Our spraying contractors treat paddies and hillside plots that tractors can't enter, mostly with knapsack sprayers. We want to sell them a battery-powered crop-spraying hexacopter that two people can run from a small trailer.

1. Volume: 300 a year.
2. It carries 16 litres (16 kg) of spray liquid.
3. It flies for ten minutes with a full load. Our field chargers suit 51.8 V batteries, and our generators allow for a loaded hover of 5 kW.
4. Full thrust is at least 1.7 times the loaded weight, for gusts.
5. With battery but no liquid it weighs under 28 kg, so that two people can lift it.
6. It takes off from farm tracks 3 m wide.
7. It rides on a trailer bed 1.7 m square. One person makes it ready without tools.
8. The spray rate can be set in flight from 2.5 to 4 litres a minute, over a swath of at least 4 m. Drop size can be set in flight too, independently of the rate.
9. With the craft rolled 10°, flow on the two sides differs by no more than a tenth.
10. One person changes the battery and refills between flights, without tools.
11. It survives a 3 g landing on rough ground with a full load.
12. It stands sun, rain, pesticide and a daily wash with a hose.
13. Works cost is at most US$4,000 with one battery, tooling spread over three years.
14. We assemble in-house. Within a day's drive we have machine shops, sheet-metal and welding shops, foundries, an extruder, a forge, plastics and rubber moulders of every common kind, composite shops, circuit-board makers and finishers. Standard drone motors, batteries and electronics are bought.

The designer's answer:

**What the air asks for**

I start with mass. Sixteen kilograms of liquid on a craft budgeted at 23.1 kg with its battery makes 39.1 kg at take-off, or 64 N for each of six rotors in a hover. A 762 mm propeller sweeps 0.456 m², so the ideal power is 484 W. At 60 % overall efficiency that is about 810 W, or 4.9 kW for six. A 610 mm propeller would shorten everything, but power rises as diameter falls, to 6.1 kW, and the generators allow 5. I take the larger one.

Motors stand 825 mm from the centre, which also puts them 825 mm apart and leaves 63 mm between blade tips. The swept circle is 2 × (825 + 381) = 2,412 mm, which suits a 3 m track.

For the drive I choose an outrunner of 100 rpm per volt, without gearing. It is governed at 4,500 rpm, where I expect 126 N per rotor at 43 A. At 0.0955 N m/A that is 4.1 N m, between the motor's rated 3.2 and the controller's limit of 4.7, so full thrust is for bursts. A hover needs about 3,250 rpm and (3,250/4,500)² × 4.1 = 2.1 N m, which it can hold. Two 6901 bearings carry each shaft. The speed controller sits in an aluminium case under its motor, in the downwash, so a DC pair runs down the arm and the heavy phase leads stay short.

The battery is a 20 Ah pack: 51.8 × 20 = 1,036 Wh. Ten minutes at 5 kW takes 833 Wh.

**Stacking liquid, battery and electronics**

The heavy things belong on the centre line. A battery under the tank would be easy to reach, but the tank's sump is 120 mm above the ground and the pack is 100 mm high, which leaves 20 mm over stubble. So the tank hangs between four legs, the battery lies on its deck, and the body with its electronics sits above. The battery slides in from behind over an 18 mm lip, under a strap with two cam buckles. The filler is ahead of it, between the front arms.

The tank is HDPE with 3 mm walls, and I estimate 20 litres to the brim. Blow moulding would give quicker parts, but at 300 a year the cost aim can't carry its tool, so the tank is rotomoulded. Its floor falls 10° aft to the sump, so it still drains with the nose almost 10° down. Its four ears have moulded tunnels for their bolts, so no bolt pierces the wetted wall.

The body could be two carbon plates with clamps between them, but those leave the circuits open to spray. I use two ribbed halves in PA6-GF30 that clamp all six arm tubes and form a well for the distribution board, under the canopy. An M6 bolt passes through each tube in a steel sleeve, so its preload doesn't crush the carbon. Gussets lead the arms' bending into the well's floor. I estimate 62 MPa there at full thrust, which a load test must confirm.

**Arms that fold without tools**

Open, the arms alone span 2 × 880 = 1,760 mm, and even set askew they just overhang the trailer. Arms that fold down would hang the rotor axis 562 − 467 = 95 mm above the ground, and a blade more than 14° off level would touch it. I fold them sideways by 130°, each over the next. The pin leans 12°, so a motor that swings 382 mm sideways rises 382 × sin 12° = 79 mm. The first arm to fold has 16° and rises 105 mm, so that the last can pass beneath it. The price is a fixed folding order. With the propellers turned nearly in line with their arms, and the last one 26° off to clear the next motor, the farthest tip lies about 740 mm from the centre.

At full thrust the hinge sees 126 N × 0.467 m = 59 N m. An over-centre latch would put that on one hook and a small pin. A threaded sleeve grips both halves all round: 59 N m over the knuckle's 21.5 mm radius is 2.7 kN, spread over 10 mm of M45 × 1.5 thread. The hinge halves are 7075-T6, turned and then milled. The tubes are 35 × 32 mm carbon. At the body's mouth on a side arm, 126 N × 697 mm over a section modulus of 1,268 mm³ gives 69 MPa, before any hole.

**Rate and drop size apart**

With pressure nozzles, going from 2.5 to 4 L/min raises the pressure 2.6 times and changes the drops with it. Four spinning discs separate the two: the pump sets the rate, and disc speed, up to 8,000 rpm, sets the drops. They hang under the side and front rotors, where the downwash carries the spray down.

One diaphragm pump feeds all four, each through a 1.3 mm orifice. At 2.5 L/min the orifice drops about 0.55 bar. Rolling 10° lifts one side nozzle 1,650 × sin 10° = 287 mm above the other, or 0.03 bar, which changes the flow by about 3 %. At 4 L/min the orifice takes 1.4 bar and the valves 0.4, against a pump rated for 3.5 bar.

**Landing**

The legs are 20 × 2 mm 7075-T6 tube, splayed 18.5° to skids 580 mm apart. On rough ground one leg can take the whole load. At 3 g, and the 41.0 kg that pieces and liquid add up to, that is 41.0 × 9.81 × 3 = 1,207 N. With a lever of 158 mm to its socket's mouth, and a modulus of 464 mm³, the leg sees 411 MPa, under a yield near 500. Tube of 20 × 1.5 mm in 6061-T6 would carry a quarter of the load, but alone it would see about 510 MPa, twice its yield. Foam sleeves soften the skids' ends.

**Making it at 300 a year**

The canopy is vacuum-formed ASA, since a one-sided tool is far cheaper than an injection mould of that size. Body halves, blades, discs and the nozzles' mounts and shrouds earn injection moulds, because they need ribs, cores or repeatable shape. Where a moulding needs side holes I mostly drill them in a jig and save the slides. The motor clamp has one section along its length, and 1,800 are needed a year, so it is sawn from its own extrusion. Other metal parts are sawn, turned, milled or laser cut. Most aluminium is anodised; in the rotor units 6061 stays bare.

**Leads, hoses, assembly and service**

Two 25 mm² leads run from a latched anti-spark plug on a leg to the board. They have no fuse, because a blown one would drop the craft. But a short in one arm could then make the pack's protection cut off all six, so each arm's plus lead has its own 80 A fuse, soldered to the board, which carries its controller's limit of 50 A. With that rotor and the opposite one stopped, 4 × 126 = 504 N still carries the full 41.0 × 9.81 = 402 N. A guarded switch on the pilot's radio stops all rotors through the flight controller, so that nobody reaches past turning blades for the plug, which is the only manual cut-off on the craft.
 Leads cross each fold inside the hinge's 18 mm bore, with loose turns beyond it. A 12 mm hose splits to four 8 mm hoses clipped under the arms.

Assembly starts at the tank: fittings and pump, then legs and skids, lower body and board, tubes, upper body. Hinges, rotor units and nozzles follow, then avionics and canopy, with the battery last. For service the canopy lifts off after four screws, and each motor unplugs from its controller.

**Check against the brief**

- Payload: met, on the estimated 20 litres.
- Ten minutes: to be tested. 5 kW: missed as drawn. The estimate is 4.9 kW at the budgeted mass, but 5.2 kW at the 25.0 kg that the pieces add up to, which would miss the 5 kW. Propellers of 813 mm would cut that to 5.2 × 762/813 = 4.9 kW; arm length, governed speed and folded size must be worked out again to suit. Leads and hoses aren't in the pieces' sum. I estimate them at 1.5 kg, and each kilogram takes about 0.2 kW more, which would bring the power back to 5.2 kW. So the pieces must also lose 1 kg, and whatever the longer arms add. The 60 % efficiency is a guess and the margin is thin, so a loaded hover must confirm the power.
- Thrust: 6 × 126 = 756 N, 1.97 times the budgeted weight; to be tested on a stand.
- Mass: met, by estimate. The budget is 23.1 kg, but summing the pieces gives nearer 25.0 kg; thrust is then 1.9 times the weight. Leads and hoses bring it to about 26.5 kg, still under 28.
- Track: met, 2.41 m, or 2 × (813 + 63 + 407) = 2,566 mm with the larger propellers and the same gap between tips. Trailer: met as drawn, under 1.5 m, folded by hand. The larger propellers make that at most 2 × (740 + 51 + 26) = 1,634 mm, but whether their blades still clear the next motors must be checked. Whether hand-tight sleeves keep the joints' faces shut at full thrust is to be tested.
- Spray rate, swath and drop size: to be tested.
- Evenness in roll: to be tested. The head alone gives about 3 %; the spread of the drip valves adds to it.
- Battery and refill: met, with no tools. The pack has little more room under the main leads than the lip's 18 mm, so it is tilted out over the lip and not lifted level.
- 3 g landing: missed if one end of a skid takes the whole load, the rest to be tested. One leg tube holds the whole load by itself: 1,207 N × 158 mm / 464 mm³ = 411 MPa, under a yield near 500. But the skids touch down on their foam, whose middle lies 162 mm from the skid's, while the legs stand at 65. The whole load there would put (162 + 65) / 130 = 1.75 times as much on the nearest leg, or about 720 MPa, well past yield. The craft tips as it lands, so a skid's end should take less, but nothing shows yet that it takes little enough. So the legs must stand farther apart, with sockets, brackets and the tank's ears worked out again to suit, and then a drop on one corner must confirm legs and skids. Nylon tees and body bosses need the same test.
- Weather and washing: to be tested. Water can enter the nozzle stalks, so a cable gland shuts off each disc motor.
- Cost: not costed. Pieces, assembly time and tooling spread over 900 craft must be priced against the US$4,000 before release. The rotomoulded tank, formed canopy, jig-drilled holes and hand-locked folds serve it.
- Volume: the processes suit 300 a year.

The supply keeps two risks. An arm's fuse helps only if a short blows it before the pack's protection cuts off all six rotors, so pack and board must be tested together on the bench. A landing on four rotors has to be tested too. And the board's four outlets, for power module, regulator, nozzles and pump, need small fuses of their own, which the model doesn't have yet: a short there could also cut off all six.

The model that follows doesn't yet have the larger propellers, the lighter pieces, the legs set farther apart or the outlets' fuses. It can't be released until all four are in, the propellers, pieces and legs to meet your brief and the fuses for safety, and until the arms' fuses, a landing on four rotors and a drop on one corner have passed their tests, for safety too.

design.py (build123d, millimetres) builds the pieces and their assembly, and ends with product, the parts list, where each made piece names the folder of its shop programs. Its other words: bodies: what moves as one, the first standing still; joins: how the copies of a body hold; joints: a tree, each at 0 in the pose drawn; stops: copies that meet at the end of a range; cables: drawn only; order: each copy with the way it comes from, and how far; show: about six seconds of the product at work; carries: the load of its use; yearly: how many are made in a year; spec: the ratings, loads, sizes and flows of such a product; drives: what moves each axis; tools: tool points with their payload; balances: it walks, flies, swims or balances. Part 1 of 4:

FILE: design.py
"""Six-rotor crop sprayer, 16 litres, with folding arms and four spinning-disc nozzles."""

from collections import namedtuple
from functools import cache
from math import atan, cos, degrees, hypot, pi, radians, sin, tan

from build123d import *


X, Y, Z = Vector(1, 0, 0), Vector(0, 1, 0), Vector(0, 0, 1)
ORIGIN, CENTRE, SIDES = Vector(), [(0, 0)], (1, -1)
STANDING = (Align.CENTER, Align.CENTER, Align.MIN)
PITCH = {3: 0.5, 4: 0.7, 5: 0.8, 6: 1.0, 8: 1.25}  # ISO coarse threads
CLEAR = {3: 3.4, 4: 4.5, 5: 5.5, 6: 6.6}  # ISO 273 clearance holes
SINK = {3: 6.8, 4: 9.0}  # countersinks for ISO 10642 heads
PILOT, PASS = 2.3, 3.2  # holes for a 2.9 tapping screw
Bore = namedtuple("Bore", "at along d depth tapped sink", defaults=(0, 0))  # tapped: length of thread


def corners(x, y):
    return [(x, y), (-x, y), (-x, -y), (x, -y)]


def span(width):
    return -width / 2, width / 2


def polar(r, angle):
    return r * cos(radians(angle)), r * sin(radians(angle))


def lean(height, angle):
    return height * tan(radians(angle))


# ---- Layout
ARM_Z, MOTOR_R, FOLD_R = 562, 825, 358
ARMS = range(6)  # anticlockwise from the right arm; even ones turn anticlockwise
ARM_STEP = 60
SPRAY_ARMS, SPARE_ARM, HIGH_ARM = (0, 3, 4, 5), 2, 2
LEAD_ARMS = (*SPRAY_ARMS, SPARE_ARM)
PROP_ANGLES = (90, 155, 15, 80, 163, 34)

# ---- Centre body: z from the plane of the arms
BODY_SIDE, BODY_NOSE, BODY_SLANT = 128, 153, 165
BODY_H, BODY_GAP, BODY_WALL, BODY_RIM, BODY_DRAFT = 24, 0.2, 2.5, 3.4, 3
ARM_MOUTH = [BODY_SLANT if k % 3 else BODY_SIDE for k in ARMS]
WELL_R, WELL_MOUTH, WELL_DEPTH = 56, 30, 44
WELL_GASKET, WELL_GASKET_T = (59, 70), 0.5
RIB, RING_RIBS, SIDE_RIB = 1.8, (80, 100, 120, 140), 28
SPOKES = ((0, 0), (0, 30), (SIDE_RIB, 0), (-SIDE_RIB, 0))  # offset and turn: over each tube, between two tubes, and at its sides
GUSSET_R = RING_RIBS[0]  # from this ring the lower body's spokes rise to the well's floor
ARM_BOLT_R, ARM_BOLT_SEAT, CRUSH_D = 80, 21, 9  # a sleeve through body and tube takes the bolt's preload
BODY_SCREW_SEAT, BODY_SCREW_R = 4, (117, 140, 140)
BODY_WASHER, ARM_WASHER = (4.3, 12, 0, 1), (6.4, 18, 0, 1.6)  # ISO 7093; 8 MPa on the nylon at full thrust
BODY_SCREWS = [tuple(Vector(BODY_SCREW_R[k % 3], s * SIDE_RIB).rotate(Axis.Z, k * ARM_STEP))[:2] for k in ARMS for s in SIDES]
PEDESTAL, PEDESTAL_Y = (57, 45), 111  # flat seats for power module and receiver
PLATE_POSTS, PLATE_Z = corners(*polar(73, 30)), 28
BOARD_POSTS, BOARD_Z = corners(*polar(48, 30)), -34.5
CAMERA_LEAD_X, CAMERA_LEAD_Z, CAMERA_NOTCH = 7, 14, 6

# ---- Canopy: z from the plane of the arms
CANOPY_NOSE, CANOPY_PLAY, CANOPY_HEM = 160, 0.1, -23
CANOPY_WALL, CANOPY_SKIRT = 1.8, 2.05  # the sheet stays thicker at the skirt
CANOPY_CORNER, CANOPY_EDGE, ARCH_R = 16, 6, 26
ROOF_X = (0, 36, 62, 77, 93, 114, 140)
ROOF = {  # y: heights at ROOF_X; a spine with two crests, and a scoop on each side
    -175: (32, 32, 32, 31, 30, 29, 27),
    -140: (42, 42, 42, 41, 39, 36, 32),
    -105: (50, 50, 52, 50, 47, 42, 35),
    -70: (56, 57, 60, 57, 50, 44, 36),
    -35: (61, 62, 65, 55, 43, 40, 37),
    0: (64, 65, 68, 55, 42, 40, 38),
    35: (64, 65, 68, 55, 42, 41, 38),
    70: (60, 61, 63, 53, 42, 41, 38),
    105: (51, 52, 53, 48, 42, 41, 38),
    140: (42, 42, 42, 41, 39, 37, 34),
    175: (32, 32, 32, 32, 31, 30, 28),
}
CANOPY_SCREWS, CANOPY_SCREW_Z = corners(BODY_SIDE, 55), 12
GROMMET_T, SEAL_T, SEAL_W, SEAL_BITE = 5, 20, 14, 6

# ---- Nose module: z out of the canopy's front
NOSE_W, NOSE_H, NOSE_D, NOSE_WALL, NOSE_Z = 92, 30, 21, 2, 2
NOSE_LAMP_X, NOSE_LAMP_D, LENS_D, NOSE_SCREW_X = 31, 17, 14, 16

# ---- Arm tubes: woven carbon fibre, ground to size; 70 MPa at full thrust
TUBE_D, TUBE_WALL, TUBE_SEAT, RUBBER_BORE = 35, 1.5, 35.1, 34.2
TUBE_ROOT, TUBE_TIP = 62, MOTOR_R + 28
CLIP_R, CLIP_W, CLIP_EYE_Z = (207, 583), 6, -27
ARM_SEAL_R, ARM_SEAL_L, ARM_SEAL_BITE, LOOM_R = 294, 8, 0.3, 4.8  # a lipped seal round the leads shuts each inner tube
LOOM = {"plus": (4.5, 45), "minus": (4.5, 135), "signal": (2.5, -45), "nozzle": (3.5, -135)}  # diameter, place round the arm's axis

# ---- Fold: z from the joint face toward the other half, the pin along x
PIN_Y, PIN_D, PIN_L = 15, 6, 24  # a greased coiled pin, tight in the tongue: about 3.5 N m of friction holds the arm at any angle
FOLDED, PIN_TILT = 130, 12  # the pin leans, so the arm rises over the next hinge and its weight keeps it on the stop
HIGH_TILT = 16  # the arm that folds first rises higher, so that the last passes 19 mm under its motor
CLOCKING = [HIGH_TILT - PIN_TILT if k == HIGH_ARM else 0 for k in ARMS]
KNUCKLE_D, KNUCKLE_BORE, BORE_FLARE, LUG_H, LUG_Y, SLOT_DEPTH = 43, 18, 20, 6, 9.5, 8.5
TONGUE_W, TONGUE_Y, TONGUE_BACK, RELIEF, RELIEF_Y = 15, 8, 20.2, 11.5, 1
DRAG_RING_Z, DRAG_GROOVE_D, RING_GROOVE_W = -19, 37.6, 2  # a greased O-ring, squeezed 10 % under the sleeve's lip, keeps it from shaking loose
LOCK_THREAD, LOCK_PITCH, LOCK_FROM, LOCK_TO, LOCK_TRAVEL = 45, 1.5, -13, -23, 52
FORK_L, FORK_STOP, TONGUE_L, TONGUE_STOP, SHOULDER = 51, 14, 88, 24, 16.5
BARREL_D, COLLAR_SEAT, COLLAR_D, COLLAR_W, SLIT = 40, 38, 44, 15, 1.5
COLLAR_EAR, COLLAR_SCREW_R = 13, 25.5
SLEEVE_D, SLEEVE_RING_D, SLEEVE_END, SLEEVE_BORE = 50, 54, 21, 43.4
FLUTES, FLUTE_R, FLUTE_AT, FLUTE_END = 12, 6, 30, 13
COLLAR_R = (FOLD_R - FORK_L + COLLAR_W / 2, FOLD_R + TONGUE_L - COLLAR_W / 2)


def socket_profile(length, stop):
    """The tube socket of a hinge half, from the collar's shoulder round to the knuckle; the leads' bore is flared at both ends."""
    seat, bore = COLLAR_SEAT / 2, TUBE_SEAT / 2
    return [(seat, COLLAR_W - length), (seat, 0.4 - length), (seat - 0.4, -length), (bore + 0.4, -length), (bore, 0.4 - length), (bore, -stop),
            (BORE_FLARE / 2, -stop), (KNUCKLE_BORE / 2, 0.6 - stop), (KNUCKLE_BORE / 2, -2), (BORE_FLARE / 2, 0), (BORE_FLARE / 2, LUG_H),
            (KNUCKLE_D / 2 - 0.5, LUG_H), (KNUCKLE_D / 2, LUG_H - 0.5)]


FORK_PROFILE = [*socket_profile(FORK_L, FORK_STOP), (KNUCKLE_D / 2, LOCK_FROM), (LOCK_THREAD / 2, LOCK_FROM - 1), (LOCK_THREAD / 2, LOCK_TO),
                (BARREL_D / 2, LOCK_TO - 2.5), (BARREL_D / 2, COLLAR_W - FORK_L)]
TONGUE_PROFILE = [*socket_profile(TONGUE_L, TONGUE_STOP), (KNUCKLE_D / 2, -SHOULDER), (BARREL_D / 2, -SHOULDER), (BARREL_D / 2, COLLAR_W - TONGUE_L)]
SLEEVE_PROFILE = [(23, LOCK_TO), (SLEEVE_BORE / 2, LOCK_TO + 1.3), (SLEEVE_BORE / 2, SHOULDER), (BARREL_D / 2 + 0.55, SHOULDER),
                  (BARREL_D / 2 + 0.15, SHOULDER + 1), (BARREL_D / 2 + 0.15, SLEEVE_END),
                  (SLEEVE_D / 2 - 1.5, SLEEVE_END), (SLEEVE_D / 2, SLEEVE_END - 1.5), (SLEEVE_D / 2, LOCK_TO + 10), (SLEEVE_RING_D / 2, LOCK_TO + 8),
                  (SLEEVE_RING_D / 2, LOCK_TO + 1), (SLEEVE_RING_D / 2 - 1, LOCK_TO)]
SLEEVE_THREAD_L = 13


def side_holes(r, z, d, depth, tapped=0, turn=0):
    """Two holes that face each other across a tube along z."""
    out = Y.rotate(Axis.Z, turn)
    return [Bore(tuple(s * r * out + z * Z), -s * out, d, depth, tapped) for s in SIDES]


def pinch_holes(x, z, width, size):
    """A screw across a slit: clear in the near ear, tapped in the far one."""
    return [Bore((x, width / 2, z), -Y, CLEAR[size], width / 2), Bore((x, -width / 2, z), Y, size, width / 2, width / 2)]


# The side screws are tapped into collars, clamps and caps; their tips stand as pins in what lies beneath.
FORK_HOLES = side_holes(COLLAR_SEAT / 2, COLLAR_W / 2 - FORK_L, PASS, 3, turn=-PIN_TILT)
TONGUE_HOLES = side_holes(COLLAR_SEAT / 2, COLLAR_W / 2 - TONGUE_L, PASS, 3, turn=PIN_TILT)
FOLD_STOP = Plane(Pos(0, PIN_Y) * Rot(90 - FOLDED, 0, 0)).offset(PIN_Y - TONGUE_BACK)  # in the fork: the folded tongue's back lies on it
COLLAR_HOLES = side_holes(COLLAR_D / 2, 0, 3, 4, 4) + pinch_holes(COLLAR_SCREW_R, 0, COLLAR_EAR, 3)

# ---- Rotor unit: x outward from the motor's axis, z from the arm's axis
CLAMP_X, CLAMP_D, SADDLE_Z = (-36, 41), 41, 20
CLAMP_EAR, CLAMP_SCREW_X, CLAMP_SCREW_Z = 14, (-27, 2, 31), -24
FOOT_W, FOOT_T, FOOT_Z = 32, 4, -34
WINDOW_X, WINDOW_W, WINDOW_H = (-19, 21), 5, 16
TUBE_SCREW_X, LAMP_SCREW_X = 1, 36
LEAD_X, LEAD_D, PHASE_X, PHASE_D, PHASE_BUSH_D, PHASE_PLUG_Z = -2, 18, -34, 12, 15, 24.5  # the motor plugs into its controller as it is set down
CASE_X, CASE_W, CASE_Z, CASE_FLOOR, CASE_TOP, CASE_CORNER = (-68, 38), 48, 17, 23, 33, 6
FIN_Z, FIN_GAP, FIN_DEPTH = (22, 24.5, 27, 29.5), 1.2, 0.8
LID_TOP, WEDGE = 36, ((-45, 39), (-58, 48))
CASE_SCREWS, BASE_SCREWS, LID_SCREWS, NOZZLE_SCREWS = corners(27, 17), corners(13, 18.5), [(-58, s * 18.5) for s in SIDES], corners(17, 12)
BASE_Z, BASE_TOP, BASE_D = 39, 42, 88
STATOR_BORE, TOWER_D, STATOR_SEAT_D = 34, 33.96, 53  # the stator is bonded, and keyed by the heads of the motor's screws
SHAFT_D, BEARING_D, BEARING_W, BEARING_Z = 12, 24, 6, (42, 60)  # 6901 bearings
JOURNAL_D, SEAT_D, PILOT_TOP = SHAFT_D + 0.01, BEARING_D + 0.02, BEARING_Z[0] - 0.1  # m5 and G7: the outer rings slide in, on retaining compound
STATOR_D, STATOR_H, STATOR_Z, SLOTS, POLES = 83, 18, 45, 36, 42
BELL_D, BELL_Z, BELL_TOP, YOKE_D, YOKE_FIT = 91, 67, 80, 87.6, 0.06  # the ring is shrunk and bonded on; the fit alone holds 30 N m, and more when hot
VENTS, VENT_Z, VENT_H, VENT_CUTTER, VENT_AT = 12, 68.5, 2.5, 20, 50.5
FLANGE_Z, FLANGE_TOP, FLANGE_D, SPIGOT_D, SHAFT_WASHER_T = 70, 76, 30, 10, 1.2
HUB_SCREWS = corners(*polar(11, 35))
HUB_L, HUB_W, HUB_Z, HUB_SEAT, HUB_BLOCK, HUB_TOP = 78, 22, 85, 89, 26, 101
HUB_PLATE_T, HUB_END_T, HUB_WAIST, HUB_CHAMFER = 4, 6, 30, 1.5
CLAMP_HOLES = [
    *[h for x in CLAMP_SCREW_X for h in pinch_holes(x, CLAMP_SCREW_Z, CLAMP_EAR, 3)],
    *[Bore((x, s * CLAMP_D / 2, 0), -s * Y, 3, 4, 4) for x in (TUBE_SCREW_X, LAMP_SCREW_X) for s in SIDES],
    *[Bore((x, y, SADDLE_Z), -Z, 3, 8, 6) for x, y in CASE_SCREWS],
    *[Bore((x, y, FOOT_Z), Z, 3, FOOT_T, FOOT_T) for x, y in NOZZLE_SCREWS],
    Bore((LEAD_X, 0, SADDLE_Z), -Z, LEAD_D, 8),
]
BASE_PROFILE = [(BEARING_D / 2 + 0.5, LID_TOP), (16, LID_TOP), (16, BASE_Z), (BASE_D / 2 - 1, BASE_Z), (BASE_D / 2, BASE_Z + 1), (BASE_D / 2, BASE_TOP),
                (STATOR_SEAT_D / 2, BASE_TOP), (STATOR_SEAT_D / 2, STATOR_Z), (TOWER_D / 2, STATOR_Z), (TOWER_D / 2, 67), (TOWER_D / 2 - 0.5, 68), (10.5, 68),
                (10.5, BEARING_Z[1] + BEARING_W), (SEAT_D / 2, BEARING_Z[1] + BEARING_W), (SEAT_D / 2, LID_TOP + 0.5)]
BASE_HOLES = [*[Bore((x, y, STATOR_Z), -Z, CLEAR[3], STATOR_Z - BASE_Z) for x, y in BASE_SCREWS],
              *[Bore((*polar(PHASE_X, k * 60), BASE_TOP), -Z, PHASE_D, 3) for k in range(6)]]
SPACER_Z = BEARING_Z[0] + BEARING_W, BEARING_Z[1]  # both spacers are as long, so the shaft's screw doesn't load the balls
SPACER_PROFILE = [(10.5, SPACER_Z[0]), (11.9, SPACER_Z[0]), (11.9, SPACER_Z[1]), (10.5, SPACER_Z[1])]
SHAFT_SPACER_PROFILE = [(r, z + s * rise) for s, z in zip(SIDES, SPACER_Z) for r, rise in ((6.1, 0), (7.5, 0), (7.5, 1), (10.2, 3))[::s]]  # its belly centres it for the shaft
SHAFT_END = BEARING_Z[0] + 0.2
SHAFT_PROFILE = [(0, SHAFT_END), (SHAFT_D / 2 - 0.4, SHAFT_END), (JOURNAL_D / 2, SHAFT_END + 0.8), (JOURNAL_D / 2, BEARING_Z[1] + BEARING_W),
                 (7.5, BEARING_Z[1] + BEARING_W), (7.5, FLANGE_Z), (FLANGE_D / 2, FLANGE_Z), (FLANGE_D / 2, FLANGE_TOP),
                 (SPIGOT_D / 2 - 0.02, FLANGE_TOP), (SPIGOT_D / 2 - 0.02, 84.5), (SPIGOT_D / 2 - 0.5, 85), (0, 85)]
SHAFT_HOLES = [Bore((0, 0, SHAFT_END), Z, 5, 14, 11), *[Bore((x, y, FLANGE_TOP), -Z, 3, 6, 6) for x, y in HUB_SCREWS]]
BELL_PROFILE = [(42, 63.2), (YOKE_D / 2 - 0.4, 63.2), ((YOKE_D + YOKE_FIT) / 2, 63.6), ((YOKE_D + YOKE_FIT) / 2, BELL_Z), (BELL_D / 2, BELL_Z), (BELL_D / 2, 72.5),
                (44.5, 73.5), (16, 78), (15, BELL_TOP), (SPIGOT_D / 2, BELL_TOP), (SPIGOT_D / 2, FLANGE_TOP + 0.5), (SPIGOT_D / 2 + 0.5, FLANGE_TOP), (16, FLANGE_TOP), (42, 71.5)]
BELL_HOLES = [Bore((x, y, BELL_TOP), -Z, CLEAR[3], 4) for x, y in HUB_SCREWS]
LAMP_D, LAMP_H, LAMP_SPIGOT, LAMP_WALL, LAMP_RIBS, LAMP_BOARD_D, LAMP_BOARD_Z, BOARD_T = 39, 14, 10, 2, 10, 29.6, -1, 1.6

# ---- Blade: x from its pivot; 30 x 10 inch
# At 4500 rpm a blade pulls 2.7 kN: 18 MPa beside the eye's hole, and 31 MPa with bending in the neck (19 in a hover), which leaves the eye at full section.
PROP_D, PROP_PITCH, BLADE_PIVOT, ROOT_T, ROOT_W, WASHER_T = 762, 254, 28, 10, 28, 1
POST_D, WASHER_D, FRICTION_T = 10, 18, 1.2  # the hub's posts carry the blades' pull; a squeezed rubber washer gives the friction
BLADE_Z = HUB_SEAT + WASHER_T + ROOT_T / 2
BLADE = [  # x, leading edge, chord, thickness, share of the full twist and camber
    (0, 13.4, 26.8, 9.4, 0), (14, 13.6, 27.4, 9.4, 0), (28, 14.6, 31, 9, 0.15), (46, 17, 41, 8, 0.5), (68, 21, 56, 6.8, 0.85), (98, 24, 67, 5.7, 1), (135, 24, 63, 5, 1),
    (180, 22, 56, 4.4, 1), (230, 19, 48, 3.8, 1), (280, 15, 39, 3.1, 1), (320, 10, 30, 2.5, 1), (342, 5, 22, 2, 1), (PROP_D / 2 - BLADE_PIVOT, -1, 13, 1.7, 1),
]
AEROFOIL = [(0.7, 0.48), (0.35, 0.76), (0.12, 0.58), (0.03, 0.3), (0, 0), (0.03, -0.19), (0.12, -0.25), (0.35, -0.24), (0.7, -0.16)]
BLADE_NECK = [(0.82, 0.4), (0.45, 0.5), (0.14, 0.41), (0.03, 0.22), (0, 0), (0.03, -0.22), (0.14, -0.41), (0.45, -0.5), (0.82, -0.4)]
ROUND_THE_FOIL = [0, 0.27, 0.62, 0.87, 0.97, 1.02, 1.07, 1.17, 1.42, 1.77, 2.04]  # length of skin from the trailing edge to each point, in chords
TRAILING_EDGE, NECK_EDGE = 0.7, 2
# The root is cored from below along the lines of its load: a hairpin round the pivot and two flutes, which run out in the neck
CORE_W, CORE_R, CORE_FROM, CORE_TO, CORE_ROOF, CORE_FALL = 2.2, 9.9, 6.5, 115, 4.1, 0.9

# ---- Nozzle: z from the arm's axis
MOUNT_D, MOUNT_H, MOUNT_POST_H, BUSH_D, BUSH_BORE, MOUNT_BOLT_Z = 34, 20, 12, 28, 19.5, -45
BUSH_ROOF = 2  # the root caps the stalk, so that water from the clamp's slit stays out of the motor
STALK_D, STALK_WALL, STALK_Z, STALK_LEAD_Z, STALK_SCREW_Z = 20, 1.5, (-140, -37), -95, -134
NOZZLE_D, NOZZLE_TOP, NOZZLE_FLOOR, NOZZLE_Z = 41, -150, -170, -179
CAP_PILOT, CAP_PILOT_Z, CAP_GLAND, CAP_END, CAP_SCREW_Z = 36, -155.5, 35.4, -160, -152.8  # the cap pushes in; two set screws hold and clock it
CAP_GROOVE_D, CAP_RING_Z, CAP_ROOF = 33, -157.8, -146
NOZZLE_GLAND_THREAD, NOZZLE_GLAND_STUD, NOZZLE_GLAND_L = 8, 6, 15  # an M8 cable gland in the cap's roof shuts the motor off from water in the stalk
ORIFICE_D = 1.3  # meters each disc: 0.35 bar at 0.5 L/min and 2.2 bar at 1.25, against 0.03 bar between the sides at 10 degrees of roll
CAP_NECK_D, DRIVER_Z, DRIVER_T, PORT_Z, FEED_R, MOTOR_SCREW_Y, SEAL_D, SPINDLE_D = 26, -154, 5, -174.5, 8, 8.5, 9, 4
NOZZLE_CAP_PROFILE = [(STALK_D / 2 + 0.05, STALK_Z[0]), (STALK_D / 2 + 0.05, -129.5), (STALK_D / 2 + 0.5, -129), (CAP_NECK_D / 2 - 0.5, -129), (CAP_NECK_D / 2, -129.5),
                      (CAP_NECK_D / 2, -138), (NOZZLE_D / 2, -145), (NOZZLE_D / 2, NOZZLE_TOP), (CAP_PILOT / 2 - 0.04, NOZZLE_TOP),
                      (CAP_PILOT / 2 - 0.04, CAP_PILOT_Z + 0.5), (CAP_GLAND / 2 - 0.05, CAP_PILOT_Z), (CAP_GLAND / 2 - 0.05, CAP_END + 0.4), (CAP_GLAND / 2 - 0.45, CAP_END),
                      (14.5, CAP_END), (14.5, CAP_ROOF), (NOZZLE_GLAND_THREAD / 2, CAP_ROOF), (NOZZLE_GLAND_THREAD / 2, STALK_Z[0])]
MOTOR_SCREWS, SCREW_RING_D, SCREW_RING_DEPTH = [(0, s * MOTOR_SCREW_Y) for s in SIDES], 6.2, 0.8
PORT_FLAT, PORT_FLAT_TOP = 20, PORT_Z + 4.5  # the elbow's sealing ring sits on a flat
HOUSING_PROFILE = [(NOZZLE_D / 2, NOZZLE_TOP), (NOZZLE_D / 2, NOZZLE_Z + 0.3), (NOZZLE_D / 2 - 0.3, NOZZLE_Z), (2.5, NOZZLE_Z), (2.5, NOZZLE_FLOOR - 3),
                   (SEAL_D / 2, NOZZLE_FLOOR - 3), (SEAL_D / 2, NOZZLE_FLOOR), (CAP_GLAND / 2, NOZZLE_FLOOR), (CAP_GLAND / 2, CAP_PILOT_Z - 0.8),
                   (CAP_PILOT / 2, CAP_PILOT_Z), (CAP_PILOT / 2, NOZZLE_TOP - 0.6), (CAP_PILOT / 2 + 0.3, NOZZLE_TOP)]
HOUSING_GROOVES, GROOVE_W, GROOVE_DEPTH = (-156, -169), 1.5, 0.6
HOUSING_HOLES = [Bore((-PORT_FLAT, 0, PORT_Z), X, 5, 12.5, 6.5), Bore((-FEED_R - 1, 0, NOZZLE_Z), Z, ORIFICE_D, 4.5),
                 *[Bore((x, y, NOZZLE_Z), Z, CLEAR[3], 9) for x, y in MOTOR_SCREWS], *side_holes(NOZZLE_D / 2, CAP_SCREW_Z, 3, 3, 3)]
SHROUD_D, SHROUD_Z, SHROUD_WALL = 82, -195, 2
SHROUD_PROFILE = [(3, NOZZLE_Z), (16, NOZZLE_Z), (16.5, -183), (31, -184.5), (SHROUD_D / 2 - 0.2, -192), (SHROUD_D / 2, SHROUD_Z), (SHROUD_D / 2 - SHROUD_WALL, SHROUD_Z),
                  (38.6, -193), (30, -186.4), (14.6, -184.8), (14.2, NOZZLE_Z - SHROUD_WALL), (3, NOZZLE_Z - SHROUD_WALL)]
DISC_D, DISC_Z, DISC_T, DISC_HUB_TOP, DISC_PIN_Z, DISC_PIN_D, VANES = 72, -201, 2, -187, -188.5, 1.5, 24  # the vanes lie 2 mm below the shroud's lip

# ---- Landing gear: leg pieces have z up the leg, from the skid's axis
SKID_X, SKID_L, LEG_Y, LEG_D, LEG_WALL, SKID_WALL, SPLAY = 290, 490, 65, 20, 2, 2, 18.5
LEG_SEAT = LEG_D + 0.3  # takes drawn tube at its largest
FOAM_D, FOAM_L, FOAM_Y = 34, 150, 87
SKID_Z = FOAM_D / 2
LEG_RUN = (ARM_Z - BODY_H - SKID_Z) / cos(radians(SPLAY))
LEG_TOP_X = SKID_X - lean(ARM_Z - BODY_H - SKID_Z, SPLAY)
TEE_D, TEE_L, TEE_H, TEE_STOP, TEE_SCREW_Z, TEE_SCREW_Y = 26, 42, 42, 14, 30, 15
SOCKET_D, SOCKET_L, SOCKET_STOP, PLINTH, PLINTH_T, SOCKET_SCREW_Y = 27, 50, 12, (30, 48), 12, 18
SOCKET_BOLT_Z, SOCKET_LIMIT_Z, SOCKET_SLIT = -40, -20, 23
TOE_X, TOE_W, LEG_BOSS_FLOOR = -30, 16, 4  # a third screw inboard takes the splayed leg's moment: 290 N for each g if four legs share, 1,160 N if one lands alone
SOCKET_SCREWS = [(0, SOCKET_SCREW_Y), (0, -SOCKET_SCREW_Y), (TOE_X, 0)]
SOCKET_HOLES = [Bore((0, SOCKET_D / 2, SOCKET_BOLT_Z), -Y, CLEAR[4], 5), Bore((0, -SOCKET_D / 2, SOCKET_BOLT_Z), Y, CLEAR[4], 5),
                Bore((-SOCKET_D / 2, 0, SOCKET_LIMIT_Z), X, 3, 4.5, 4.5)]
LEG_SCREWS = [(s * (LEG_TOP_X + u), y + v) for s, y in corners(1, LEG_Y) for u, v in SOCKET_SCREWS]

# ---- Tank: in the product's frame
TANK_WALL, TANK_EDGE, TANK_DECK, TANK_PARTING = 3, 9, 343, 265
TANK_ROWS = [(130, 123, -262, 202), (165, 133, -265, 204), (200, 143, -268, 206), (235, 155, -270, 209), (270, 160, -271, 210), (305, 154, -270, 209),
             (340, 145, -269, 207), (375, 135, -268, 204)]  # z, half width, nose, tail
FLOOR_Y, FLOOR_Z, FLOOR_FALL = -205, 180, 10  # the floor falls aft to the sump, so that it drains in nose-down flight
SUMP_Y, SUMP_Z, SUMP, SUMP_DRAFT = 20, 120, (106, 62), 25
UNDER = Pos(0, FLOOR_Y, FLOOR_Z) * Rot(-FLOOR_FALL, 0, 0) * Pos(0, -FLOOR_Y, -FLOOR_Z)  # what hangs under the floor leans with it
NECK_Y, NECK_Z, NECK_TILT, NECK_D, NECK_H, NECK_PITCH, NECK_BORE = -210, 352, 10, 90, 25, 3, 66
SEAT_Y, LIP_H, GUIDE_X, GUIDE_Y, GUIDE_H = 126, 18, (81, 99), ((-110, -85), (-8, 24)), 12  # the battery's seat: the step in front, a lip behind, guides at its sides
SHOULDER_X, SHOULDER_Y, SHOULDER_Z = (94, 116), (-156, -138), 376
TANK_SIDE = [(-300, NECK_Z - lean(300 + NECK_Y, NECK_TILT), 0), (-300, 280, 0), (FLOOR_Y, FLOOR_Z, 20), (SUMP_Y, FLOOR_Z - lean(SUMP_Y - FLOOR_Y, FLOOR_FALL), 80),
             (240, 260, 0), (240, 305, 0), (156, TANK_DECK + LIP_H, 20), (SEAT_Y + 3, TANK_DECK + LIP_H, 11), (SEAT_Y, TANK_DECK, -6),
             *[(y + dy, TANK_DECK - drop, r) for y in (60, -45) for dy, drop, r in ((25, 0, 40), (0, 6, -30), (-25, 0, 40))],
             (-SEAT_Y, TANK_DECK, -6), (-SEAT_Y - 4, NECK_Z + lean(-SEAT_Y - 4 - NECK_Y, NECK_TILT), 11)]  # y, z, radius; hollow corners negative
# Each ear lies on a large washer, on a bolt and spacer through a moulded tunnel: 60 N and 0.25 MPa for each g, and no hole in the wetted wall.
EAR_X, EAR_Z, EAR_H, EAR_W, EAR_BOLT_X = 188, 272, 22, 56, 174
EAR_BOLTS, EAR_TUNNEL, EAR_WASHER_D, EAR_WASHER_T = corners(EAR_BOLT_X, LEG_Y), 8.6, 20, 1.5
OUTLET, OUTLET_D, LEVEL_SWITCH, LEVEL_D = (18, SUMP_Y), 32, (-28, SUMP_Y), 16
PUMP_PLATE_NUTS = [(x, -118 + y) for x, y in corners(43, 32)]
POCKET_MOUTH = 4
STRAP_NUT_X, TANK_NUT_D, TANK_NUT_L, TANK_NUT_FIT = 122, 10, 15, 0.08  # knurled inserts in blind pockets of the wall, melted in after moulding
TANK_NUTS = [*[UNDER * Pos(x, y, FLOOR_Z) * Rot(180, 0, 0) for x, y in PUMP_PLATE_NUTS], *[Pos(s * STRAP_NUT_X, 0, TANK_DECK) for s in SIDES]]
NECK_SPIGOT, NECK_RELIEF_D, NECK_RELIEF = 72, 86, (3, 8)
NECK = Pos(0, NECK_Y, NECK_Z) * Rot(NECK_TILT, 0, 0)
NECK_AXIS = Plane(NECK).z_dir
TANK_HOLES = [Bore((*OUTLET, SUMP_Z), Z, OUTLET_D, 5), Bore((*LEVEL_SWITCH, SUMP_Z), Z, LEVEL_D, 5), Bore(tuple(NECK.position), -NECK_AXIS, NECK_SPIGOT, 5)]
NECK_PROFILE = [(NECK_BORE / 2, -TANK_WALL), (NECK_SPIGOT / 2 - 0.5, -TANK_WALL), (NECK_SPIGOT / 2, 0.5 - TANK_WALL), (NECK_SPIGOT / 2, 0), (NECK_D / 2 + 3, 0),
                (NECK_D / 2 + 3, NECK_RELIEF[0]), (NECK_D / 2, NECK_RELIEF[0]), (NECK_D / 2, NECK_H - 4), (NECK_D / 2 - 2, NECK_H - 2),
                (NECK_D / 2 - 2, NECK_H), (NECK_BORE / 2, NECK_H)]
FILLER_D, FILLER_H, FILLER_WALL, FILLER_SCALLOPS, FILLER_THREAD_L, GASKET_T, VENT_D = 122, 23, 2.5, 14, 20, 2, 8
FILLER_SEAT, FILLER_BORE = NECK_H + GASKET_T - 0.3, NECK_D - 1.1 * NECK_PITCH
OUTLET_THREAD, OUTLET_PITCH, OUTLET_FACE, OUTLET_SEAL_T = 24, 2, -17, 2
OUTLET_BORE, STRAINER_SEAT = OUTLET_THREAD - OUTLET_PITCH, OUTLET_FACE - 0.8 * OUTLET_SEAL_T
OUTLET_PROFILE = [(OUTLET_BORE / 2, OUTLET_FACE), (18, OUTLET_FACE), (18, -3), (22, -3), (22, 0), (OUTLET_D / 2, 0), (OUTLET_D / 2, TANK_WALL - 0.5),
                  (OUTLET_D / 2 - 0.5, TANK_WALL), (OUTLET_BORE / 2, TANK_WALL)]
BRACKET_H, BRACKET_W, BRACKET_L, BRACKET_TAB, RUNG_D = 22, 28, 37, 7, 12
BRACKET_Z = EAR_Z + BRACKET_H / 2
BRACKET_X = SKID_X - lean(BRACKET_Z - SKID_Z, SPLAY)
BRACKET_HOLES = side_holes(BRACKET_W / 2, 0, CLEAR[5], 6)
RUNG_L = 2 * LEG_Y - BRACKET_W
RUNG_HOLES = [Bore((0, 0, s * RUNG_L / 2), -s * Z, 5, 17, 14) for s in SIDES]

# ---- Tubes: diameter, wall, ends along z, and holes
Tube = namedtuple("Tube", "d wall start end holes")
LEG = Tube(LEG_D, LEG_WALL, TEE_STOP, LEG_RUN - SOCKET_STOP,
           [*side_holes(LEG_D / 2, (BRACKET_Z - SKID_Z) / cos(radians(SPLAY)), CLEAR[5], 3), Bore((-LEG_D / 2, 0, TEE_SCREW_Z), X, PILOT, 3),
            Bore((-LEG_D / 2, 0, LEG_RUN + SOCKET_LIMIT_Z), X, PASS, 3), *side_holes(LEG_D / 2, LEG_RUN + SOCKET_BOLT_Z, 4.1, 3)])
SKID = Tube(LEG_D, SKID_WALL, -SKID_L / 2, SKID_L / 2, [Bore((-LEG_D / 2, 0, s * LEG_Y + TEE_SCREW_Y), X, PILOT, 3) for s in SIDES])
STALK = Tube(STALK_D, STALK_WALL, *STALK_Z,
             [*side_holes(STALK_D / 2, MOUNT_BOLT_Z, 4, 3), Bore((0, STALK_D / 2, STALK_LEAD_Z), -Y, WINDOW_W, 3), *side_holes(STALK_D / 2, STALK_SCREW_Z, PASS, 3)])
SKID_SLEEVE = Tube(FOAM_D, (FOAM_D - LEG_D + 0.6) / 2, 0, FOAM_L, [])
TEE_HOLES = [Bore((-TEE_D / 2, 0, TEE_SCREW_Z), X, PASS, 4.5), Bore((-TEE_D / 2, TEE_SCREW_Y, 0), X, PASS, 4.5)]
MOUNT_HOLES = side_holes(MOUNT_D / 2, MOUNT_BOLT_Z, PASS, 5)
BUSH_HOLES = side_holes(BUSH_D / 2, MOUNT_BOLT_Z, PASS, 6)
NOZZLE_CAP_HOLES = side_holes(CAP_NECK_D / 2, STALK_SCREW_Z, 3, 4, 4) + side_holes(CAP_PILOT / 2, CAP_SCREW_Z, PASS, 1.5)
LAMP_HOLES = side_holes(TUBE_D / 2, LAMP_SCREW_X - CLAMP_X[1], PASS, 4)

# ---- Pump, battery and antenna
PUMP_PLATE_T, PUMP_FRONT, PUMP_L, PUMP_W, PUMP_H, PUMP_PORT_Y = 3, -198, 123, 76, 52, -178
PUMP_PLATE_Z = FLOOR_Z - PUMP_PLATE_T
PUMP_Z = PUMP_PLATE_Z - PUMP_H / 2
METER = (66, -118)
PUMP_SCREWS = [(x, PUMP_FRONT + 27 + y) for x, y in corners(20, 15)]
METER_SCREWS = [(METER[0], METER[1] + s * 9) for s in SIDES]
PUMP_PLATE_HOLES = [Bore((x, y, PUMP_PLATE_T), -Z, CLEAR[4], PUMP_PLATE_T, 0, SINK[4]) for x, y in PUMP_SCREWS + METER_SCREWS]
BATTERY_W, BATTERY_L, BATTERY_H, BATTERY_END = 152, 240, 100, 16
STRAP_W, STRAP_T, ANCHOR_T = 25, 1.5, 3
MAST_ARM, MAST_R, MAST_D, MAST_FOOT, MAST_TOP, PUCK_D = 1, 282, 11, 30, 86, 56
MAST_CLAMP_HOLES = [*pinch_holes(COLLAR_SCREW_R, 0, COLLAR_EAR, 3), Bore((-MAST_FOOT, 0, 0), X, 6, 13.5, 13.5)]
MAST_STUD_L, MAST_RELIEF_D, MAST_RELIEF_W = 10, 4.6, 2
MAST_PROFILE = [(0, MAST_FOOT - MAST_STUD_L), (2.3, MAST_FOOT - MAST_STUD_L), (3, MAST_FOOT - MAST_STUD_L + 0.7), (3, MAST_FOOT), (MAST_D / 2, MAST_FOOT),
                (MAST_D / 2, MAST_TOP - 7), (11, MAST_TOP - 2), (11, MAST_TOP), (0, MAST_TOP)]

# ---- Electrics
BOARD_R, POWER_BOARD_T, PLATE_T, PAD_T = 51, 2.6, 3, 3
Connector = namedtuple("Connector", "width thickness socket plug reach")  # lengths of the socket, of the plug with its lead cover, and of their overlap
XT60, XT30, MAIN_PLUG = Connector(15.5, 8, 16, 14, 8), Connector(10, 5.2, 10, 10, 6), Connector(38, 19, 44, 30, 22)
SOCKET_R = 36
ARM_FUSE, ARM_FUSE_R = (7, 12, 5), 45.5  # each arm's fuse lies between its socket and the board's edge
POWER_SOCKETS = [(*polar(SOCKET_R, k * ARM_STEP), k * ARM_STEP + 90) for k in ARMS]  # XT60: x, y, angle
AUX_SOCKETS = [(x, y, 180 * (x > 0)) for x, y in corners(8, 16)]  # XT30: power module, regulator, nozzles, pump
PLUG_CLAMP_Z, PLUG_CLAMP_D, PLUG_PAD, PLUG_PAD_W, PLUG_CLAMP_SCREW_R = LEG_RUN - 68, 28, 20, 20, 17.5  # the battery's socket sits on the left rear leg
MAIN_SOCKET_SCREWS, LATCH_W, LATCH_Z = span(11), 10, 34
PLUG_CLAMP_HOLES = [*pinch_holes(PLUG_CLAMP_SCREW_R, 0, COLLAR_EAR, 3), *[Bore((-PLUG_PAD, y, 0), X, 3, 8, 7) for y in MAIN_SOCKET_SCREWS]]
LAMP_PAD_R, MAIN_PINS = 9, (28, 7.5)
GLANDS, GLAND_THREAD, GLAND_L = [(x, 0) for x in span(MAIN_PINS[0])], 16, 25
FLOOR_GROMMET, GROMMET_D = (0, -53), 14
CONTROLLER, POWER_MODULE, RECEIVER, REGULATOR = (72, 53, 15), (53, 35, 14), (51, 41, 12), (47, 34, 24)
SPRAY_HUB = (34, 22, 8)
POWER_MODULE_Y, RECEIVER_Y, REGULATOR_Y, PLATE_WINDOW_X = -PEDESTAL_Y, PEDESTAL_Y, 48, 47
REGULATOR_PITCH, REGULATOR_EAR = 57, 2
PLATE_HOLES = [Bore((x, REGULATOR_Y, PLATE_T), -Z, 3, PLATE_T, PLATE_T) for x in span(REGULATOR_PITCH)]

# ---- Plumbing
HOSE, MAIN_HOSE, Y_GAP, Y_L, ELBOW_L, METER_L, METER_DROP = 8, 12, 8, 22, 20, 60, PUMP_H / 2
Y_FITTINGS = [(s * 186, -120, 232) for s in SIDES]
CHECK_L, TEE_STEM = 36, 18
HOSE_TEE = (METER[0], METER[1] + METER_L / 2 + CHECK_L + TEE_STEM, PUMP_Z)
PUMP_ELBOW_X, OUTLET_ELBOW_Z, NOZZLE_ELBOW_X, NOZZLE_STEM = METER[0], SUMP_Z - 40, -29, 14
NOZZLE_ELBOW_H, DRIP_L = 11, 18
HOSE_LOOPS = {0: [(178, -106, 330), (118, -92, 410), (105, -10, 470)], 3: [(-178, -106, 325), (-122, -96, 415), (-122, -36, 450), (-135, -34, 505)],
              4: [(-188, -126, 340), (-150, -125, 480), (-183, -230, 462), (-232, -380, 495)], 5: [(164, -160, 335), (182, -200, 405), (232, -290, 462), (268, -420, 505)]}
UNION_RUNS = [HOSE_LOOPS[3][:2], (Vector(Y_FITTINGS[0]) + (0, -Y_GAP, 2 * Y_L), HOSE_LOOPS[5][0])]
TIE_Z, TIE_W = (345, 420), 4.8  # up the left front leg
LEG_LEADS = [(0, 12.1), (-3.3, 11), (3.3, 11), (0, 15.5)]


# ======== Features that many pieces share


def half_section(profile):
    """The (radius, z) outline of a round piece."""
    with BuildSketch(Plane.XZ) as sketch:
        with BuildLine():
            Polyline(*profile, close=True)
        make_face()
    return sketch.sketch


def outline(plane, points, inset=0.0):
    """An anticlockwise polygon of (u, v, corner radius), moved inward by inset. Hollow corners have negative radii."""
    spots, moved = [Vector(p[0], p[1]) for p in points], []
    for before, here, after in zip(spots[-1:] + spots, spots, spots[1:] + spots[:1]):
        a, b = Z.cross(here - before).normalized(), Z.cross(after - here).normalized()
        moved.append(here + (a + b) * (inset / (1 + a.dot(b))))
    with BuildSketch(plane) as sketch:
        Polygon(*moved, align=None)
        for spot, point in zip(moved, points):
            if point[2]:
                fillet(sketch.vertices().sort_by_distance(spot)[0], abs(point[2] - inset))
    return sketch.sketch


def rod(d, at, along, length, mode=Mode.ADD):
    with Locations(Plane(origin=at, z_dir=along)):
        Cylinder(d / 2, length, align=STANDING, mode=mode)


def posts(spots, d, z0, z1, draft=0.0, mode=Mode.ADD):
    """Upright pins or holes, d across at z0, that narrow toward z1 by the draft."""
    height = abs(z1 - z0)
    with Locations(*[Plane(origin=(x, y, z0), z_dir=(0, 0, z1 - z0)) for x, y in spots]):
        if draft:
            Cone(d / 2, d / 2 - lean(height, draft), height, align=STANDING, mode=mode)
        else:
            Cylinder(d / 2, height, align=STANDING, mode=mode)


def block(xs, ys, zs, mode=Mode.ADD):
    with Locations((min(xs), min(ys), min(zs))):
        Box(*(abs(b - a) for a, b in (xs, ys, zs)), align=Align.MIN, mode=mode)


def slab(xs, ys, z, radius):
    """A level rectangle with round corners."""
    return outline(Plane.XY.offset(z), [(xs[0], ys[0], radius), (xs[1], ys[0], radius), (xs[1], ys[1], radius), (xs[0], ys[1], radius)])


def drill(holes):
    """Plain, tapped and countersunk holes."""
    cuts = []
    for hole in holes:
        r, core = hole.d / 2, (hole.d - PITCH.get(hole.d, 0)) / 2
        mouth = [(hole.sink / 2 + 0.5, -0.5), (r, hole.sink / 2 - r)] if hole.sink else [(r, -0.5)]
        floor = [(r, hole.tapped), (core, hole.tapped), (core, hole.depth)] if 0 < hole.tapped < hole.depth else [(r, hole.depth)]
        cut = revolve(half_section([(0, -0.5), *mouth, *floor, (0, hole.depth)]), Axis.Z, mode=Mode.PRIVATE)
        cuts.append(Plane(origin=hole.at, z_dir=hole.along) * cut)
    if cuts:
        add(cuts, mode=Mode.SUBTRACT)


def turned(profile, holes=()):
    with BuildPart() as piece:
        revolve(half_section(profile), Axis.Z)
        drill(holes)
    return piece.part


def drilled(moulding, holes):
    with BuildPart() as piece:
        add(moulding)
        drill(holes)
    return piece.part


def cut_tube(tube):
    with BuildPart() as piece:
        with BuildSketch(Plane.XY.offset(tube.start)):
            Circle(tube.d / 2)
            Circle(tube.d / 2 - tube.wall, mode=Mode.SUBTRACT)
        extrude(amount=tube.end - tube.start)
        drill(tube.holes)
    return piece.part


def ring(bore, d, z0, z1):
    return cut_tube(Tube(d, (d - bore) / 2, z0, z1, []))


# ======== Body and canopy


def octagon(z, nose, grow, radius):
    """The plan of body and canopy at the height z; their walls lean in by the draft."""
    across, along = polar(1, ARM_STEP)
    a, b = (BODY_SIDE, (BODY_SLANT - BODY_SIDE * across) / along), ((BODY_SLANT - nose * along) / across, nose)
    half = [a, b, (-b[0], b[1]), (-a[0], a[1])]
    return outline(Plane.XY.offset(z), [(s * x, s * y, radius) for s in SIDES for x, y in half], lean(z, BODY_DRAFT) - grow)


def hexagon(z, apothem, radius=0):
    return outline(Plane.XY.offset(z), [(*polar(apothem / cos(pi / 6), 30 + k * ARM_STEP), radius) for k in ARMS])


def spokes(rows, reach, height):
    for y, turn in rows:
        spoke = extrude(slab((WELL_R + 1, reach), (y - RIB / 2, y + RIB / 2), 1, 0), height, taper=0.6, mode=Mode.PRIVATE)
        with PolarLocations(0, len(ARMS), turn):
            add(spoke)


@cache
def body_ribs():
    """Rings and spokes over the six tube channels."""
    reach = BODY_SLANT + 25
    with BuildPart() as ribs:
        for apothem in reversed(RING_RIBS):
            extrude(hexagon(1, apothem + RIB / 2), BODY_H, taper=0.6)
            extrude(hexagon(1, apothem - RIB / 2), BODY_H, taper=-0.6, mode=Mode.SUBTRACT)
        spokes(SPOKES, reach, BODY_H)
        with PolarLocations(WELL_R + 1, len(ARMS)):
            Cylinder(TUBE_D / 2 + BODY_WALL, reach, rotation=(0, 90, 0), align=STANDING)
        loft([octagon(z, BODY_NOSE, -1, 0) for z in (1, BODY_H)], mode=Mode.INTERSECT)
    return ribs.part


def tube_channels():
    """The seats of the six tubes, each with a stop and a mouth into the well."""
    channel = turned([(0, WELL_R - 5), (WELL_MOUTH / 2, WELL_R - 5), (WELL_MOUTH / 2, TUBE_ROOT - 1), (TUBE_D / 2, TUBE_ROOT), (TUBE_D / 2, BODY_SLANT + 5), (0, BODY_SLANT + 5)])
    return [Rot(0, 0, k * ARM_STEP) * Rot(0, 90, 0) * channel for k in ARMS]


@cache
def body_half():
    """What both halves share: a floor at the parting, a rim, ribs, the well's wall and the bosses of the bolts."""
    floor, bolts = BODY_GAP + BODY_WALL, [polar(ARM_BOLT_R, k * ARM_STEP) for k in ARMS]
    with BuildPart() as half:
        extrude(octagon(BODY_GAP, BODY_NOSE, 0, 0), BODY_H - BODY_GAP, taper=BODY_DRAFT)
        extrude(octagon(floor, BODY_NOSE, -BODY_RIM, CANOPY_CORNER), BODY_H, taper=-0.6, mode=Mode.SUBTRACT)
        add(body_ribs())
        extrude(octagon(BODY_GAP, BODY_NOSE, 0, CANOPY_CORNER), BODY_H, taper=BODY_DRAFT, mode=Mode.INTERSECT)
        extrude(hexagon(1, WELL_R + BODY_WALL), BODY_H - 1, taper=0.6)
        for spots, washer, seat, hole in ((bolts, ARM_WASHER, ARM_BOLT_SEAT, CRUSH_D + 0.2), (BODY_SCREWS, BODY_WASHER, BODY_SCREW_SEAT, CLEAR[4])):
            posts(spots, washer[1] + 5.2, 1, BODY_H, 0.6)
            posts(spots, washer[1] + 0.6, seat, BODY_H + 1, -0.6, Mode.SUBTRACT)
            posts(spots, hole, 0, BODY_H, mode=Mode.SUBTRACT)
        add(tube_channels(), mode=Mode.SUBTRACT)
    return half.part


def skirt_holes(grow, d, depth):
    """Holes for the canopy's screws, square to the leaning side walls."""
    out = BODY_SIDE + grow - lean(CANOPY_SCREW_Z, BODY_DRAFT)
    return [Bore((out * x / BODY_SIDE, y, CANOPY_SCREW_Z + lean(grow, BODY_DRAFT)), Vector(-x / BODY_SIDE, 0, -lean(1, BODY_DRAFT)).normalized(), d, depth)
            for x, y in CANOPY_SCREWS]


CANOPY_SKIN = CANOPY_PLAY + CANOPY_SKIRT
NOSE = Pos(0, lean(NOSE_Z, BODY_DRAFT) - CANOPY_NOSE - CANOPY_SKIN, NOSE_Z) * Rot(90 - BODY_DRAFT, 0, 0)
NOSE_AXIS = Plane(NOSE).z_dir
UPPER_BODY_HOLES = skirt_holes(0, PILOT, 9)
CANOPY_HOLES = [*skirt_holes(CANOPY_SKIN, PASS, 3), Bore((CAMERA_LEAD_X, -CANOPY_NOSE - CANOPY_SKIN, CAMERA_LEAD_Z), Y, 7, 4),
                *[Bore(tuple((NOSE * Pos(s * NOSE_SCREW_X, 0)).position), -NOSE_AXIS, PASS, 3) for s in SIDES]]


def pedestals(inset, foot):
    plans = [slab(span(PEDESTAL[0] - 2 * inset), [s * PEDESTAL_Y + y for y in span(PEDESTAL[1] - 2 * inset)], foot, 5 - inset) for s in SIDES]
    return [extrude(plan, BODY_H - inset - foot, taper=0.6, mode=Mode.PRIVATE) for plan in plans]


def upper_body_moulding():
    with BuildPart() as body:
        add(body_half())
        extrude(hexagon(0, WELL_R), BODY_H + 1, taper=-0.6, mode=Mode.SUBTRACT)
        add(pedestals(0, 1))
        add(pedestals(BODY_WALL, 0), mode=Mode.SUBTRACT)
        posts(corners(BODY_SIDE - 6.5, CANOPY_SCREWS[0][1]), 6.4, 1, CANOPY_SCREW_Z + 4, 0.6)
        notch = slab([CAMERA_LEAD_X + x for x in span(CAMERA_NOTCH)], (-BODY_NOSE - 1, 6 - BODY_NOSE), CAMERA_LEAD_Z - 0.5, 0)  # the nose's leads lift out with the canopy
        extrude(notch, BODY_H, taper=-1, mode=Mode.SUBTRACT)
        posts(PLATE_POSTS, 9, 1, PLATE_Z, 0.6)
        posts(PLATE_POSTS, 5, 0, PLATE_Z - 8, 1, Mode.SUBTRACT)
        posts(PLATE_POSTS, 4, PLATE_Z - 5.5, PLATE_Z, mode=Mode.SUBTRACT)  # M3 inserts
    return body.part


def make_upper_body():
    return drilled(upper_body_moulding(), UPPER_BODY_HOLES)


def well_gussets():
    """Three at each corner of the well; they lead the arms' bending into its floor."""
    with BuildPart() as gussets:
        spokes(SPOKES[1:], BODY_SIDE, WELL_DEPTH)
        loft([hexagon(BODY_H, GUSSET_R), hexagon(WELL_DEPTH, WELL_R + 1)], mode=Mode.INTERSECT)
    return gussets.part


def make_lower_body():
    """Drawn as it is moulded, ribs up; it is fitted ribs down."""
    floor = WELL_DEPTH - BODY_WALL
    with BuildPart() as body:
        add(body_half())
        extrude(hexagon(1, WELL_R + BODY_WALL), WELL_DEPTH - 1, taper=0.6)
        add(well_gussets())
        extrude(hexagon(0, WELL_R), floor, taper=0.6, mode=Mode.SUBTRACT)
        add(tube_channels(), mode=Mode.SUBTRACT)
        posts(LEG_SCREWS, 15.4, 1, BODY_H, 0.6)
        posts(LEG_SCREWS, 11, 0, BODY_H - LEG_BOSS_FLOOR, 0.6, Mode.SUBTRACT)
        posts(LEG_SCREWS, CLEAR[5], 0, BODY_H, mode=Mode.SUBTRACT)
        posts(BOARD_POSTS, 8.5, floor + 1, -BOARD_Z, 1)
        posts(BOARD_POSTS, 4, -BOARD_Z, floor, mode=Mode.SUBTRACT)  # M3 inserts
        posts(GLANDS, GLAND_THREAD + 0.2, floor, WELL_DEPTH, mode=Mode.SUBTRACT)
        posts([FLOOR_GROMMET], GROMMET_D, floor, WELL_DEPTH, mode=Mode.SUBTRACT)
    return body.part


def make_well_gasket():  # shuts the gap between the body's halves from one tube to the next
    ends = [[Vector(r, TUBE_D / 2), Vector(r, lean(r, ARM_STEP / 2)), Vector(r, -TUBE_D / 2).rotate(Axis.Z, ARM_STEP)] for r in WELL_GASKET]
    with BuildPart() as gasket:
        extrude(outline(Plane.XY, [(p.X, p.Y, 0) for p in ends[1] + ends[0][::-1]]), WELL_GASKET_T)
    return gasket.part

@cache
def canopy_form(skin, hem):
    """The solid under the canopy's inner face (skin 0) or outer face, down to the hem."""
    with BuildPart() as form:
        for y, heights in ROOF.items():
            with BuildSketch(Plane.XZ.offset(-y)):
                with BuildLine():
                    right = list(zip(ROOF_X, heights))
                    outer = Spline(*[(-x, z) for x, z in right[:0:-1]], *right, mode=Mode.PRIVATE)
                    crown = Spline(*[outer @ u + Z.cross(outer % u) * (skin - CANOPY_WALL) for u in (i / 28 for i in range(29))])
                    Polyline(crown @ 1, (ROOF_X[-1], hem - 5), (-ROOF_X[-1], hem - 5), crown @ 0)
                make_face()
        loft()
        extrude(octagon(hem, CANOPY_NOSE, CANOPY_PLAY + skin, CANOPY_CORNER), 80 - hem, taper=BODY_DRAFT, mode=Mode.INTERSECT)
        fillet([e for e in form.edges() if e.bounding_box().min.Z > BODY_H], CANOPY_EDGE + skin)
    return form.part


def arch(plane, radius, hem):
    with BuildSketch(plane) as sketch:
        with BuildLine():
            Polyline((-radius, 0), (-radius, hem), (radius, hem), (radius, 0))
            ThreePointArc((radius, 0), (0, radius), (-radius, 0))
        make_face()
    return sketch.sketch


def make_canopy():
    with BuildPart() as canopy:
        add(canopy_form(CANOPY_WALL, CANOPY_HEM))
        add(canopy_form(0, CANOPY_HEM - 5), mode=Mode.SUBTRACT)
        for k in ARMS:
            extrude(arch(Plane.YZ.rotated((0, 0, k * ARM_STEP)).offset(ARM_MOUTH[k]), ARCH_R, CANOPY_HEM - 1), 6, both=True, mode=Mode.SUBTRACT)
        drill(CANOPY_HOLES)
    return canopy.part


def make_canopy_seal():  # a foam strip stuck under the roof; the body's rim bites 30 % into it
    with BuildPart() as seal:
        for inset, corner, mode in ((0.2, CANOPY_CORNER, Mode.ADD), (0.2 + SEAL_W, 4, Mode.SUBTRACT)):
            extrude(octagon(BODY_H - SEAL_BITE, CANOPY_NOSE, -inset, corner), SEAL_T + 3, taper=BODY_DRAFT, mode=mode)
        add(canopy_form(0, CANOPY_HEM - 5), mode=Mode.INTERSECT)
    return seal.part


def make_arm_grommet():
    with BuildPart() as grommet:
        extrude(arch(Plane.XY, ARCH_R - 0.1, CANOPY_HEM), GROMMET_T)
        posts(CENTRE, RUBBER_BORE, 0, GROMMET_T, mode=Mode.SUBTRACT)
    return grommet.part


def make_nose_housing():
    screws, front = [(s * NOSE_SCREW_X, 0) for s in SIDES], NOSE_D - NOSE_WALL
    brow = [(-24, NOSE_H / 2 - 4, 0), (24, NOSE_H / 2 - 4, 0), (18, NOSE_H / 2 + 3, 0), (-18, NOSE_H / 2 + 3, 0)]
    with BuildPart() as housing:
        with BuildSketch():
            SlotOverall(NOSE_W, NOSE_H)
        extrude(amount=NOSE_D, taper=1.5)
        fillet(housing.edges().group_by(Axis.Z)[-1], 2.5)
        extrude(outline(Plane.XY, brow), NOSE_D - 4, taper=1.5)
        with BuildSketch():
            SlotOverall(NOSE_W - 2 * NOSE_WALL, NOSE_H - 2 * NOSE_WALL)
        extrude(amount=front, taper=1.5, mode=Mode.SUBTRACT)
        extrude(slab(span(34), (0, NOSE_H / 2 + 1), 0, 0), NOSE_D - 6, taper=1.5, mode=Mode.SUBTRACT)
        posts(screws, 6.6, front + 1, 0, 0.6)
        posts(screws, PILOT + 0.1, 0, front, 0.6, Mode.SUBTRACT)
        posts([(s * NOSE_LAMP_X, 0) for s in SIDES], NOSE_LAMP_D, front, NOSE_D, mode=Mode.SUBTRACT)
        posts(CENTRE, LENS_D, front, NOSE_D, mode=Mode.SUBTRACT)
    return housing.part


# ======== Tank


def tank_plan(z, half, nose, tail, inset):
    right = [(43, nose, 54), (70, nose + 46, -40), (half - 32, -186, 30), (half, -118, 40), (half, tail - 45, 40), (half - 45, tail, 40)]
    return outline(Plane.XY.offset(z), right + [(-x, y, r) for x, y, r in reversed(right)], inset)


def tank_boss(xs, ys, z, height, draft, inset):
    """A round-edged swelling of the tank; its flat end lies at z, and it widens from there by the draft."""
    way = height / abs(height)
    with BuildPart() as boss:
        loft([outline(Plane.XY.offset(z + way * along), [(xs[i], ys[j], 0) for i, j in ((0, 0), (1, 0), (1, 1), (0, 1))], inset / cos(radians(draft)) - lean(along, draft))
              for along in (inset, abs(height))], ruled=True)
        fillet([e for e in boss.edges() if abs(e.center().Z - z - height) > 1], 8 - inset)
    return boss.part


def nut_pocket(inset):
    """What a round pin of the mould keeps free for a nut, below z = 0."""
    r, floor = (TANK_NUT_D - TANK_NUT_FIT) / 2 + inset, -TANK_NUT_L - inset
    with BuildPart() as pocket:
        revolve(outline(Plane.XZ, [(0, floor, 0), (r, floor, inset), (r, -inset, POCKET_MOUTH - inset), (TANK_NUT_D, -inset, 0), (TANK_NUT_D, 2, 0), (0, 2, 0)]), Axis.Z)
    return pocket.part


@cache
def tank_ear(inset):
    """A lug with a slanted underside, and a notch in that for washer and nut."""
    notch, seat = EAR_WASHER_D + 4 + 2 * inset, EAR_Z - EAR_H + inset
    with BuildPart() as room:
        with BuildSketch(Plane.XY.offset(seat)):
            SlotCenterPoint((EAR_X + 10, 0), (EAR_BOLT_X, 0), notch)
        extrude(amount=-2 * EAR_H)
        fillet(room.edges().group_by(Axis.Z)[-1], 2 + inset)
    with BuildPart() as ear:
        extrude(outline(Plane.XZ, [(120, 205, 0), (EAR_X, EAR_Z - EAR_H, 0), (EAR_X, EAR_Z, 0), (120, EAR_Z, 0)], inset), EAR_W / 2 - inset, both=True)
        fillet(ear.edges(), 7 - inset)
        lug = ear.part
        add(room.part, mode=Mode.SUBTRACT)
        fillet(new_edges(lug, room.part, combined=ear.part), POCKET_MOUTH - inset)
    return ear.part


@cache
def tank_form(inset):
    """The tank's outside (inset 0), or the room in it."""
    with BuildPart() as form:
        loft([tank_plan(*row, inset) for row in TANK_ROWS])
        extrude(outline(Plane.YZ, TANK_SIDE, inset), EAR_X, both=True, mode=Mode.INTERSECT)
        roof_and_floor = [f for f in form.faces() if f.geom_type != GeomType.BSPLINE]
        rims = [e for f in roof_and_floor for e in f.edges()]
        fillet([e for e in rims if rims.count(e) == 1], TANK_EDGE - inset)
        hull = form.part
        ears = [Pos(0, y) * Rot(0, 0, 90 - 90 * s) * tank_ear(inset) for s, y in corners(1, LEG_Y)]
        add(ears)
        fillet(new_edges(hull, *ears, combined=form.part), 3 + inset)
        hull = form.part
        sump = tank_boss(span(SUMP[0]), [SUMP_Y + y for y in span(SUMP[1])], SUMP_Z, 70, SUMP_DRAFT, inset)
        shoulders = [tank_boss(sorted(s * x for x in SHOULDER_X), SHOULDER_Y, SHOULDER_Z, -22, 15, inset) for s in SIDES]
        guides = [tank_boss(sorted(s * x for x in GUIDE_X), ys, TANK_DECK + GUIDE_H, -GUIDE_H - 10, 10, inset) for s in SIDES for ys in GUIDE_Y]
        add([sump, *shoulders, *guides])
        fillet(new_edges(hull, sump, *shoulders, *guides, combined=form.part), 2 + inset)
        add([place * nut_pocket(inset) for place in TANK_NUTS], mode=Mode.SUBTRACT)
        posts(EAR_BOLTS, EAR_TUNNEL + 2 * inset, EAR_Z - EAR_H, EAR_Z, mode=Mode.SUBTRACT)
    return form.part
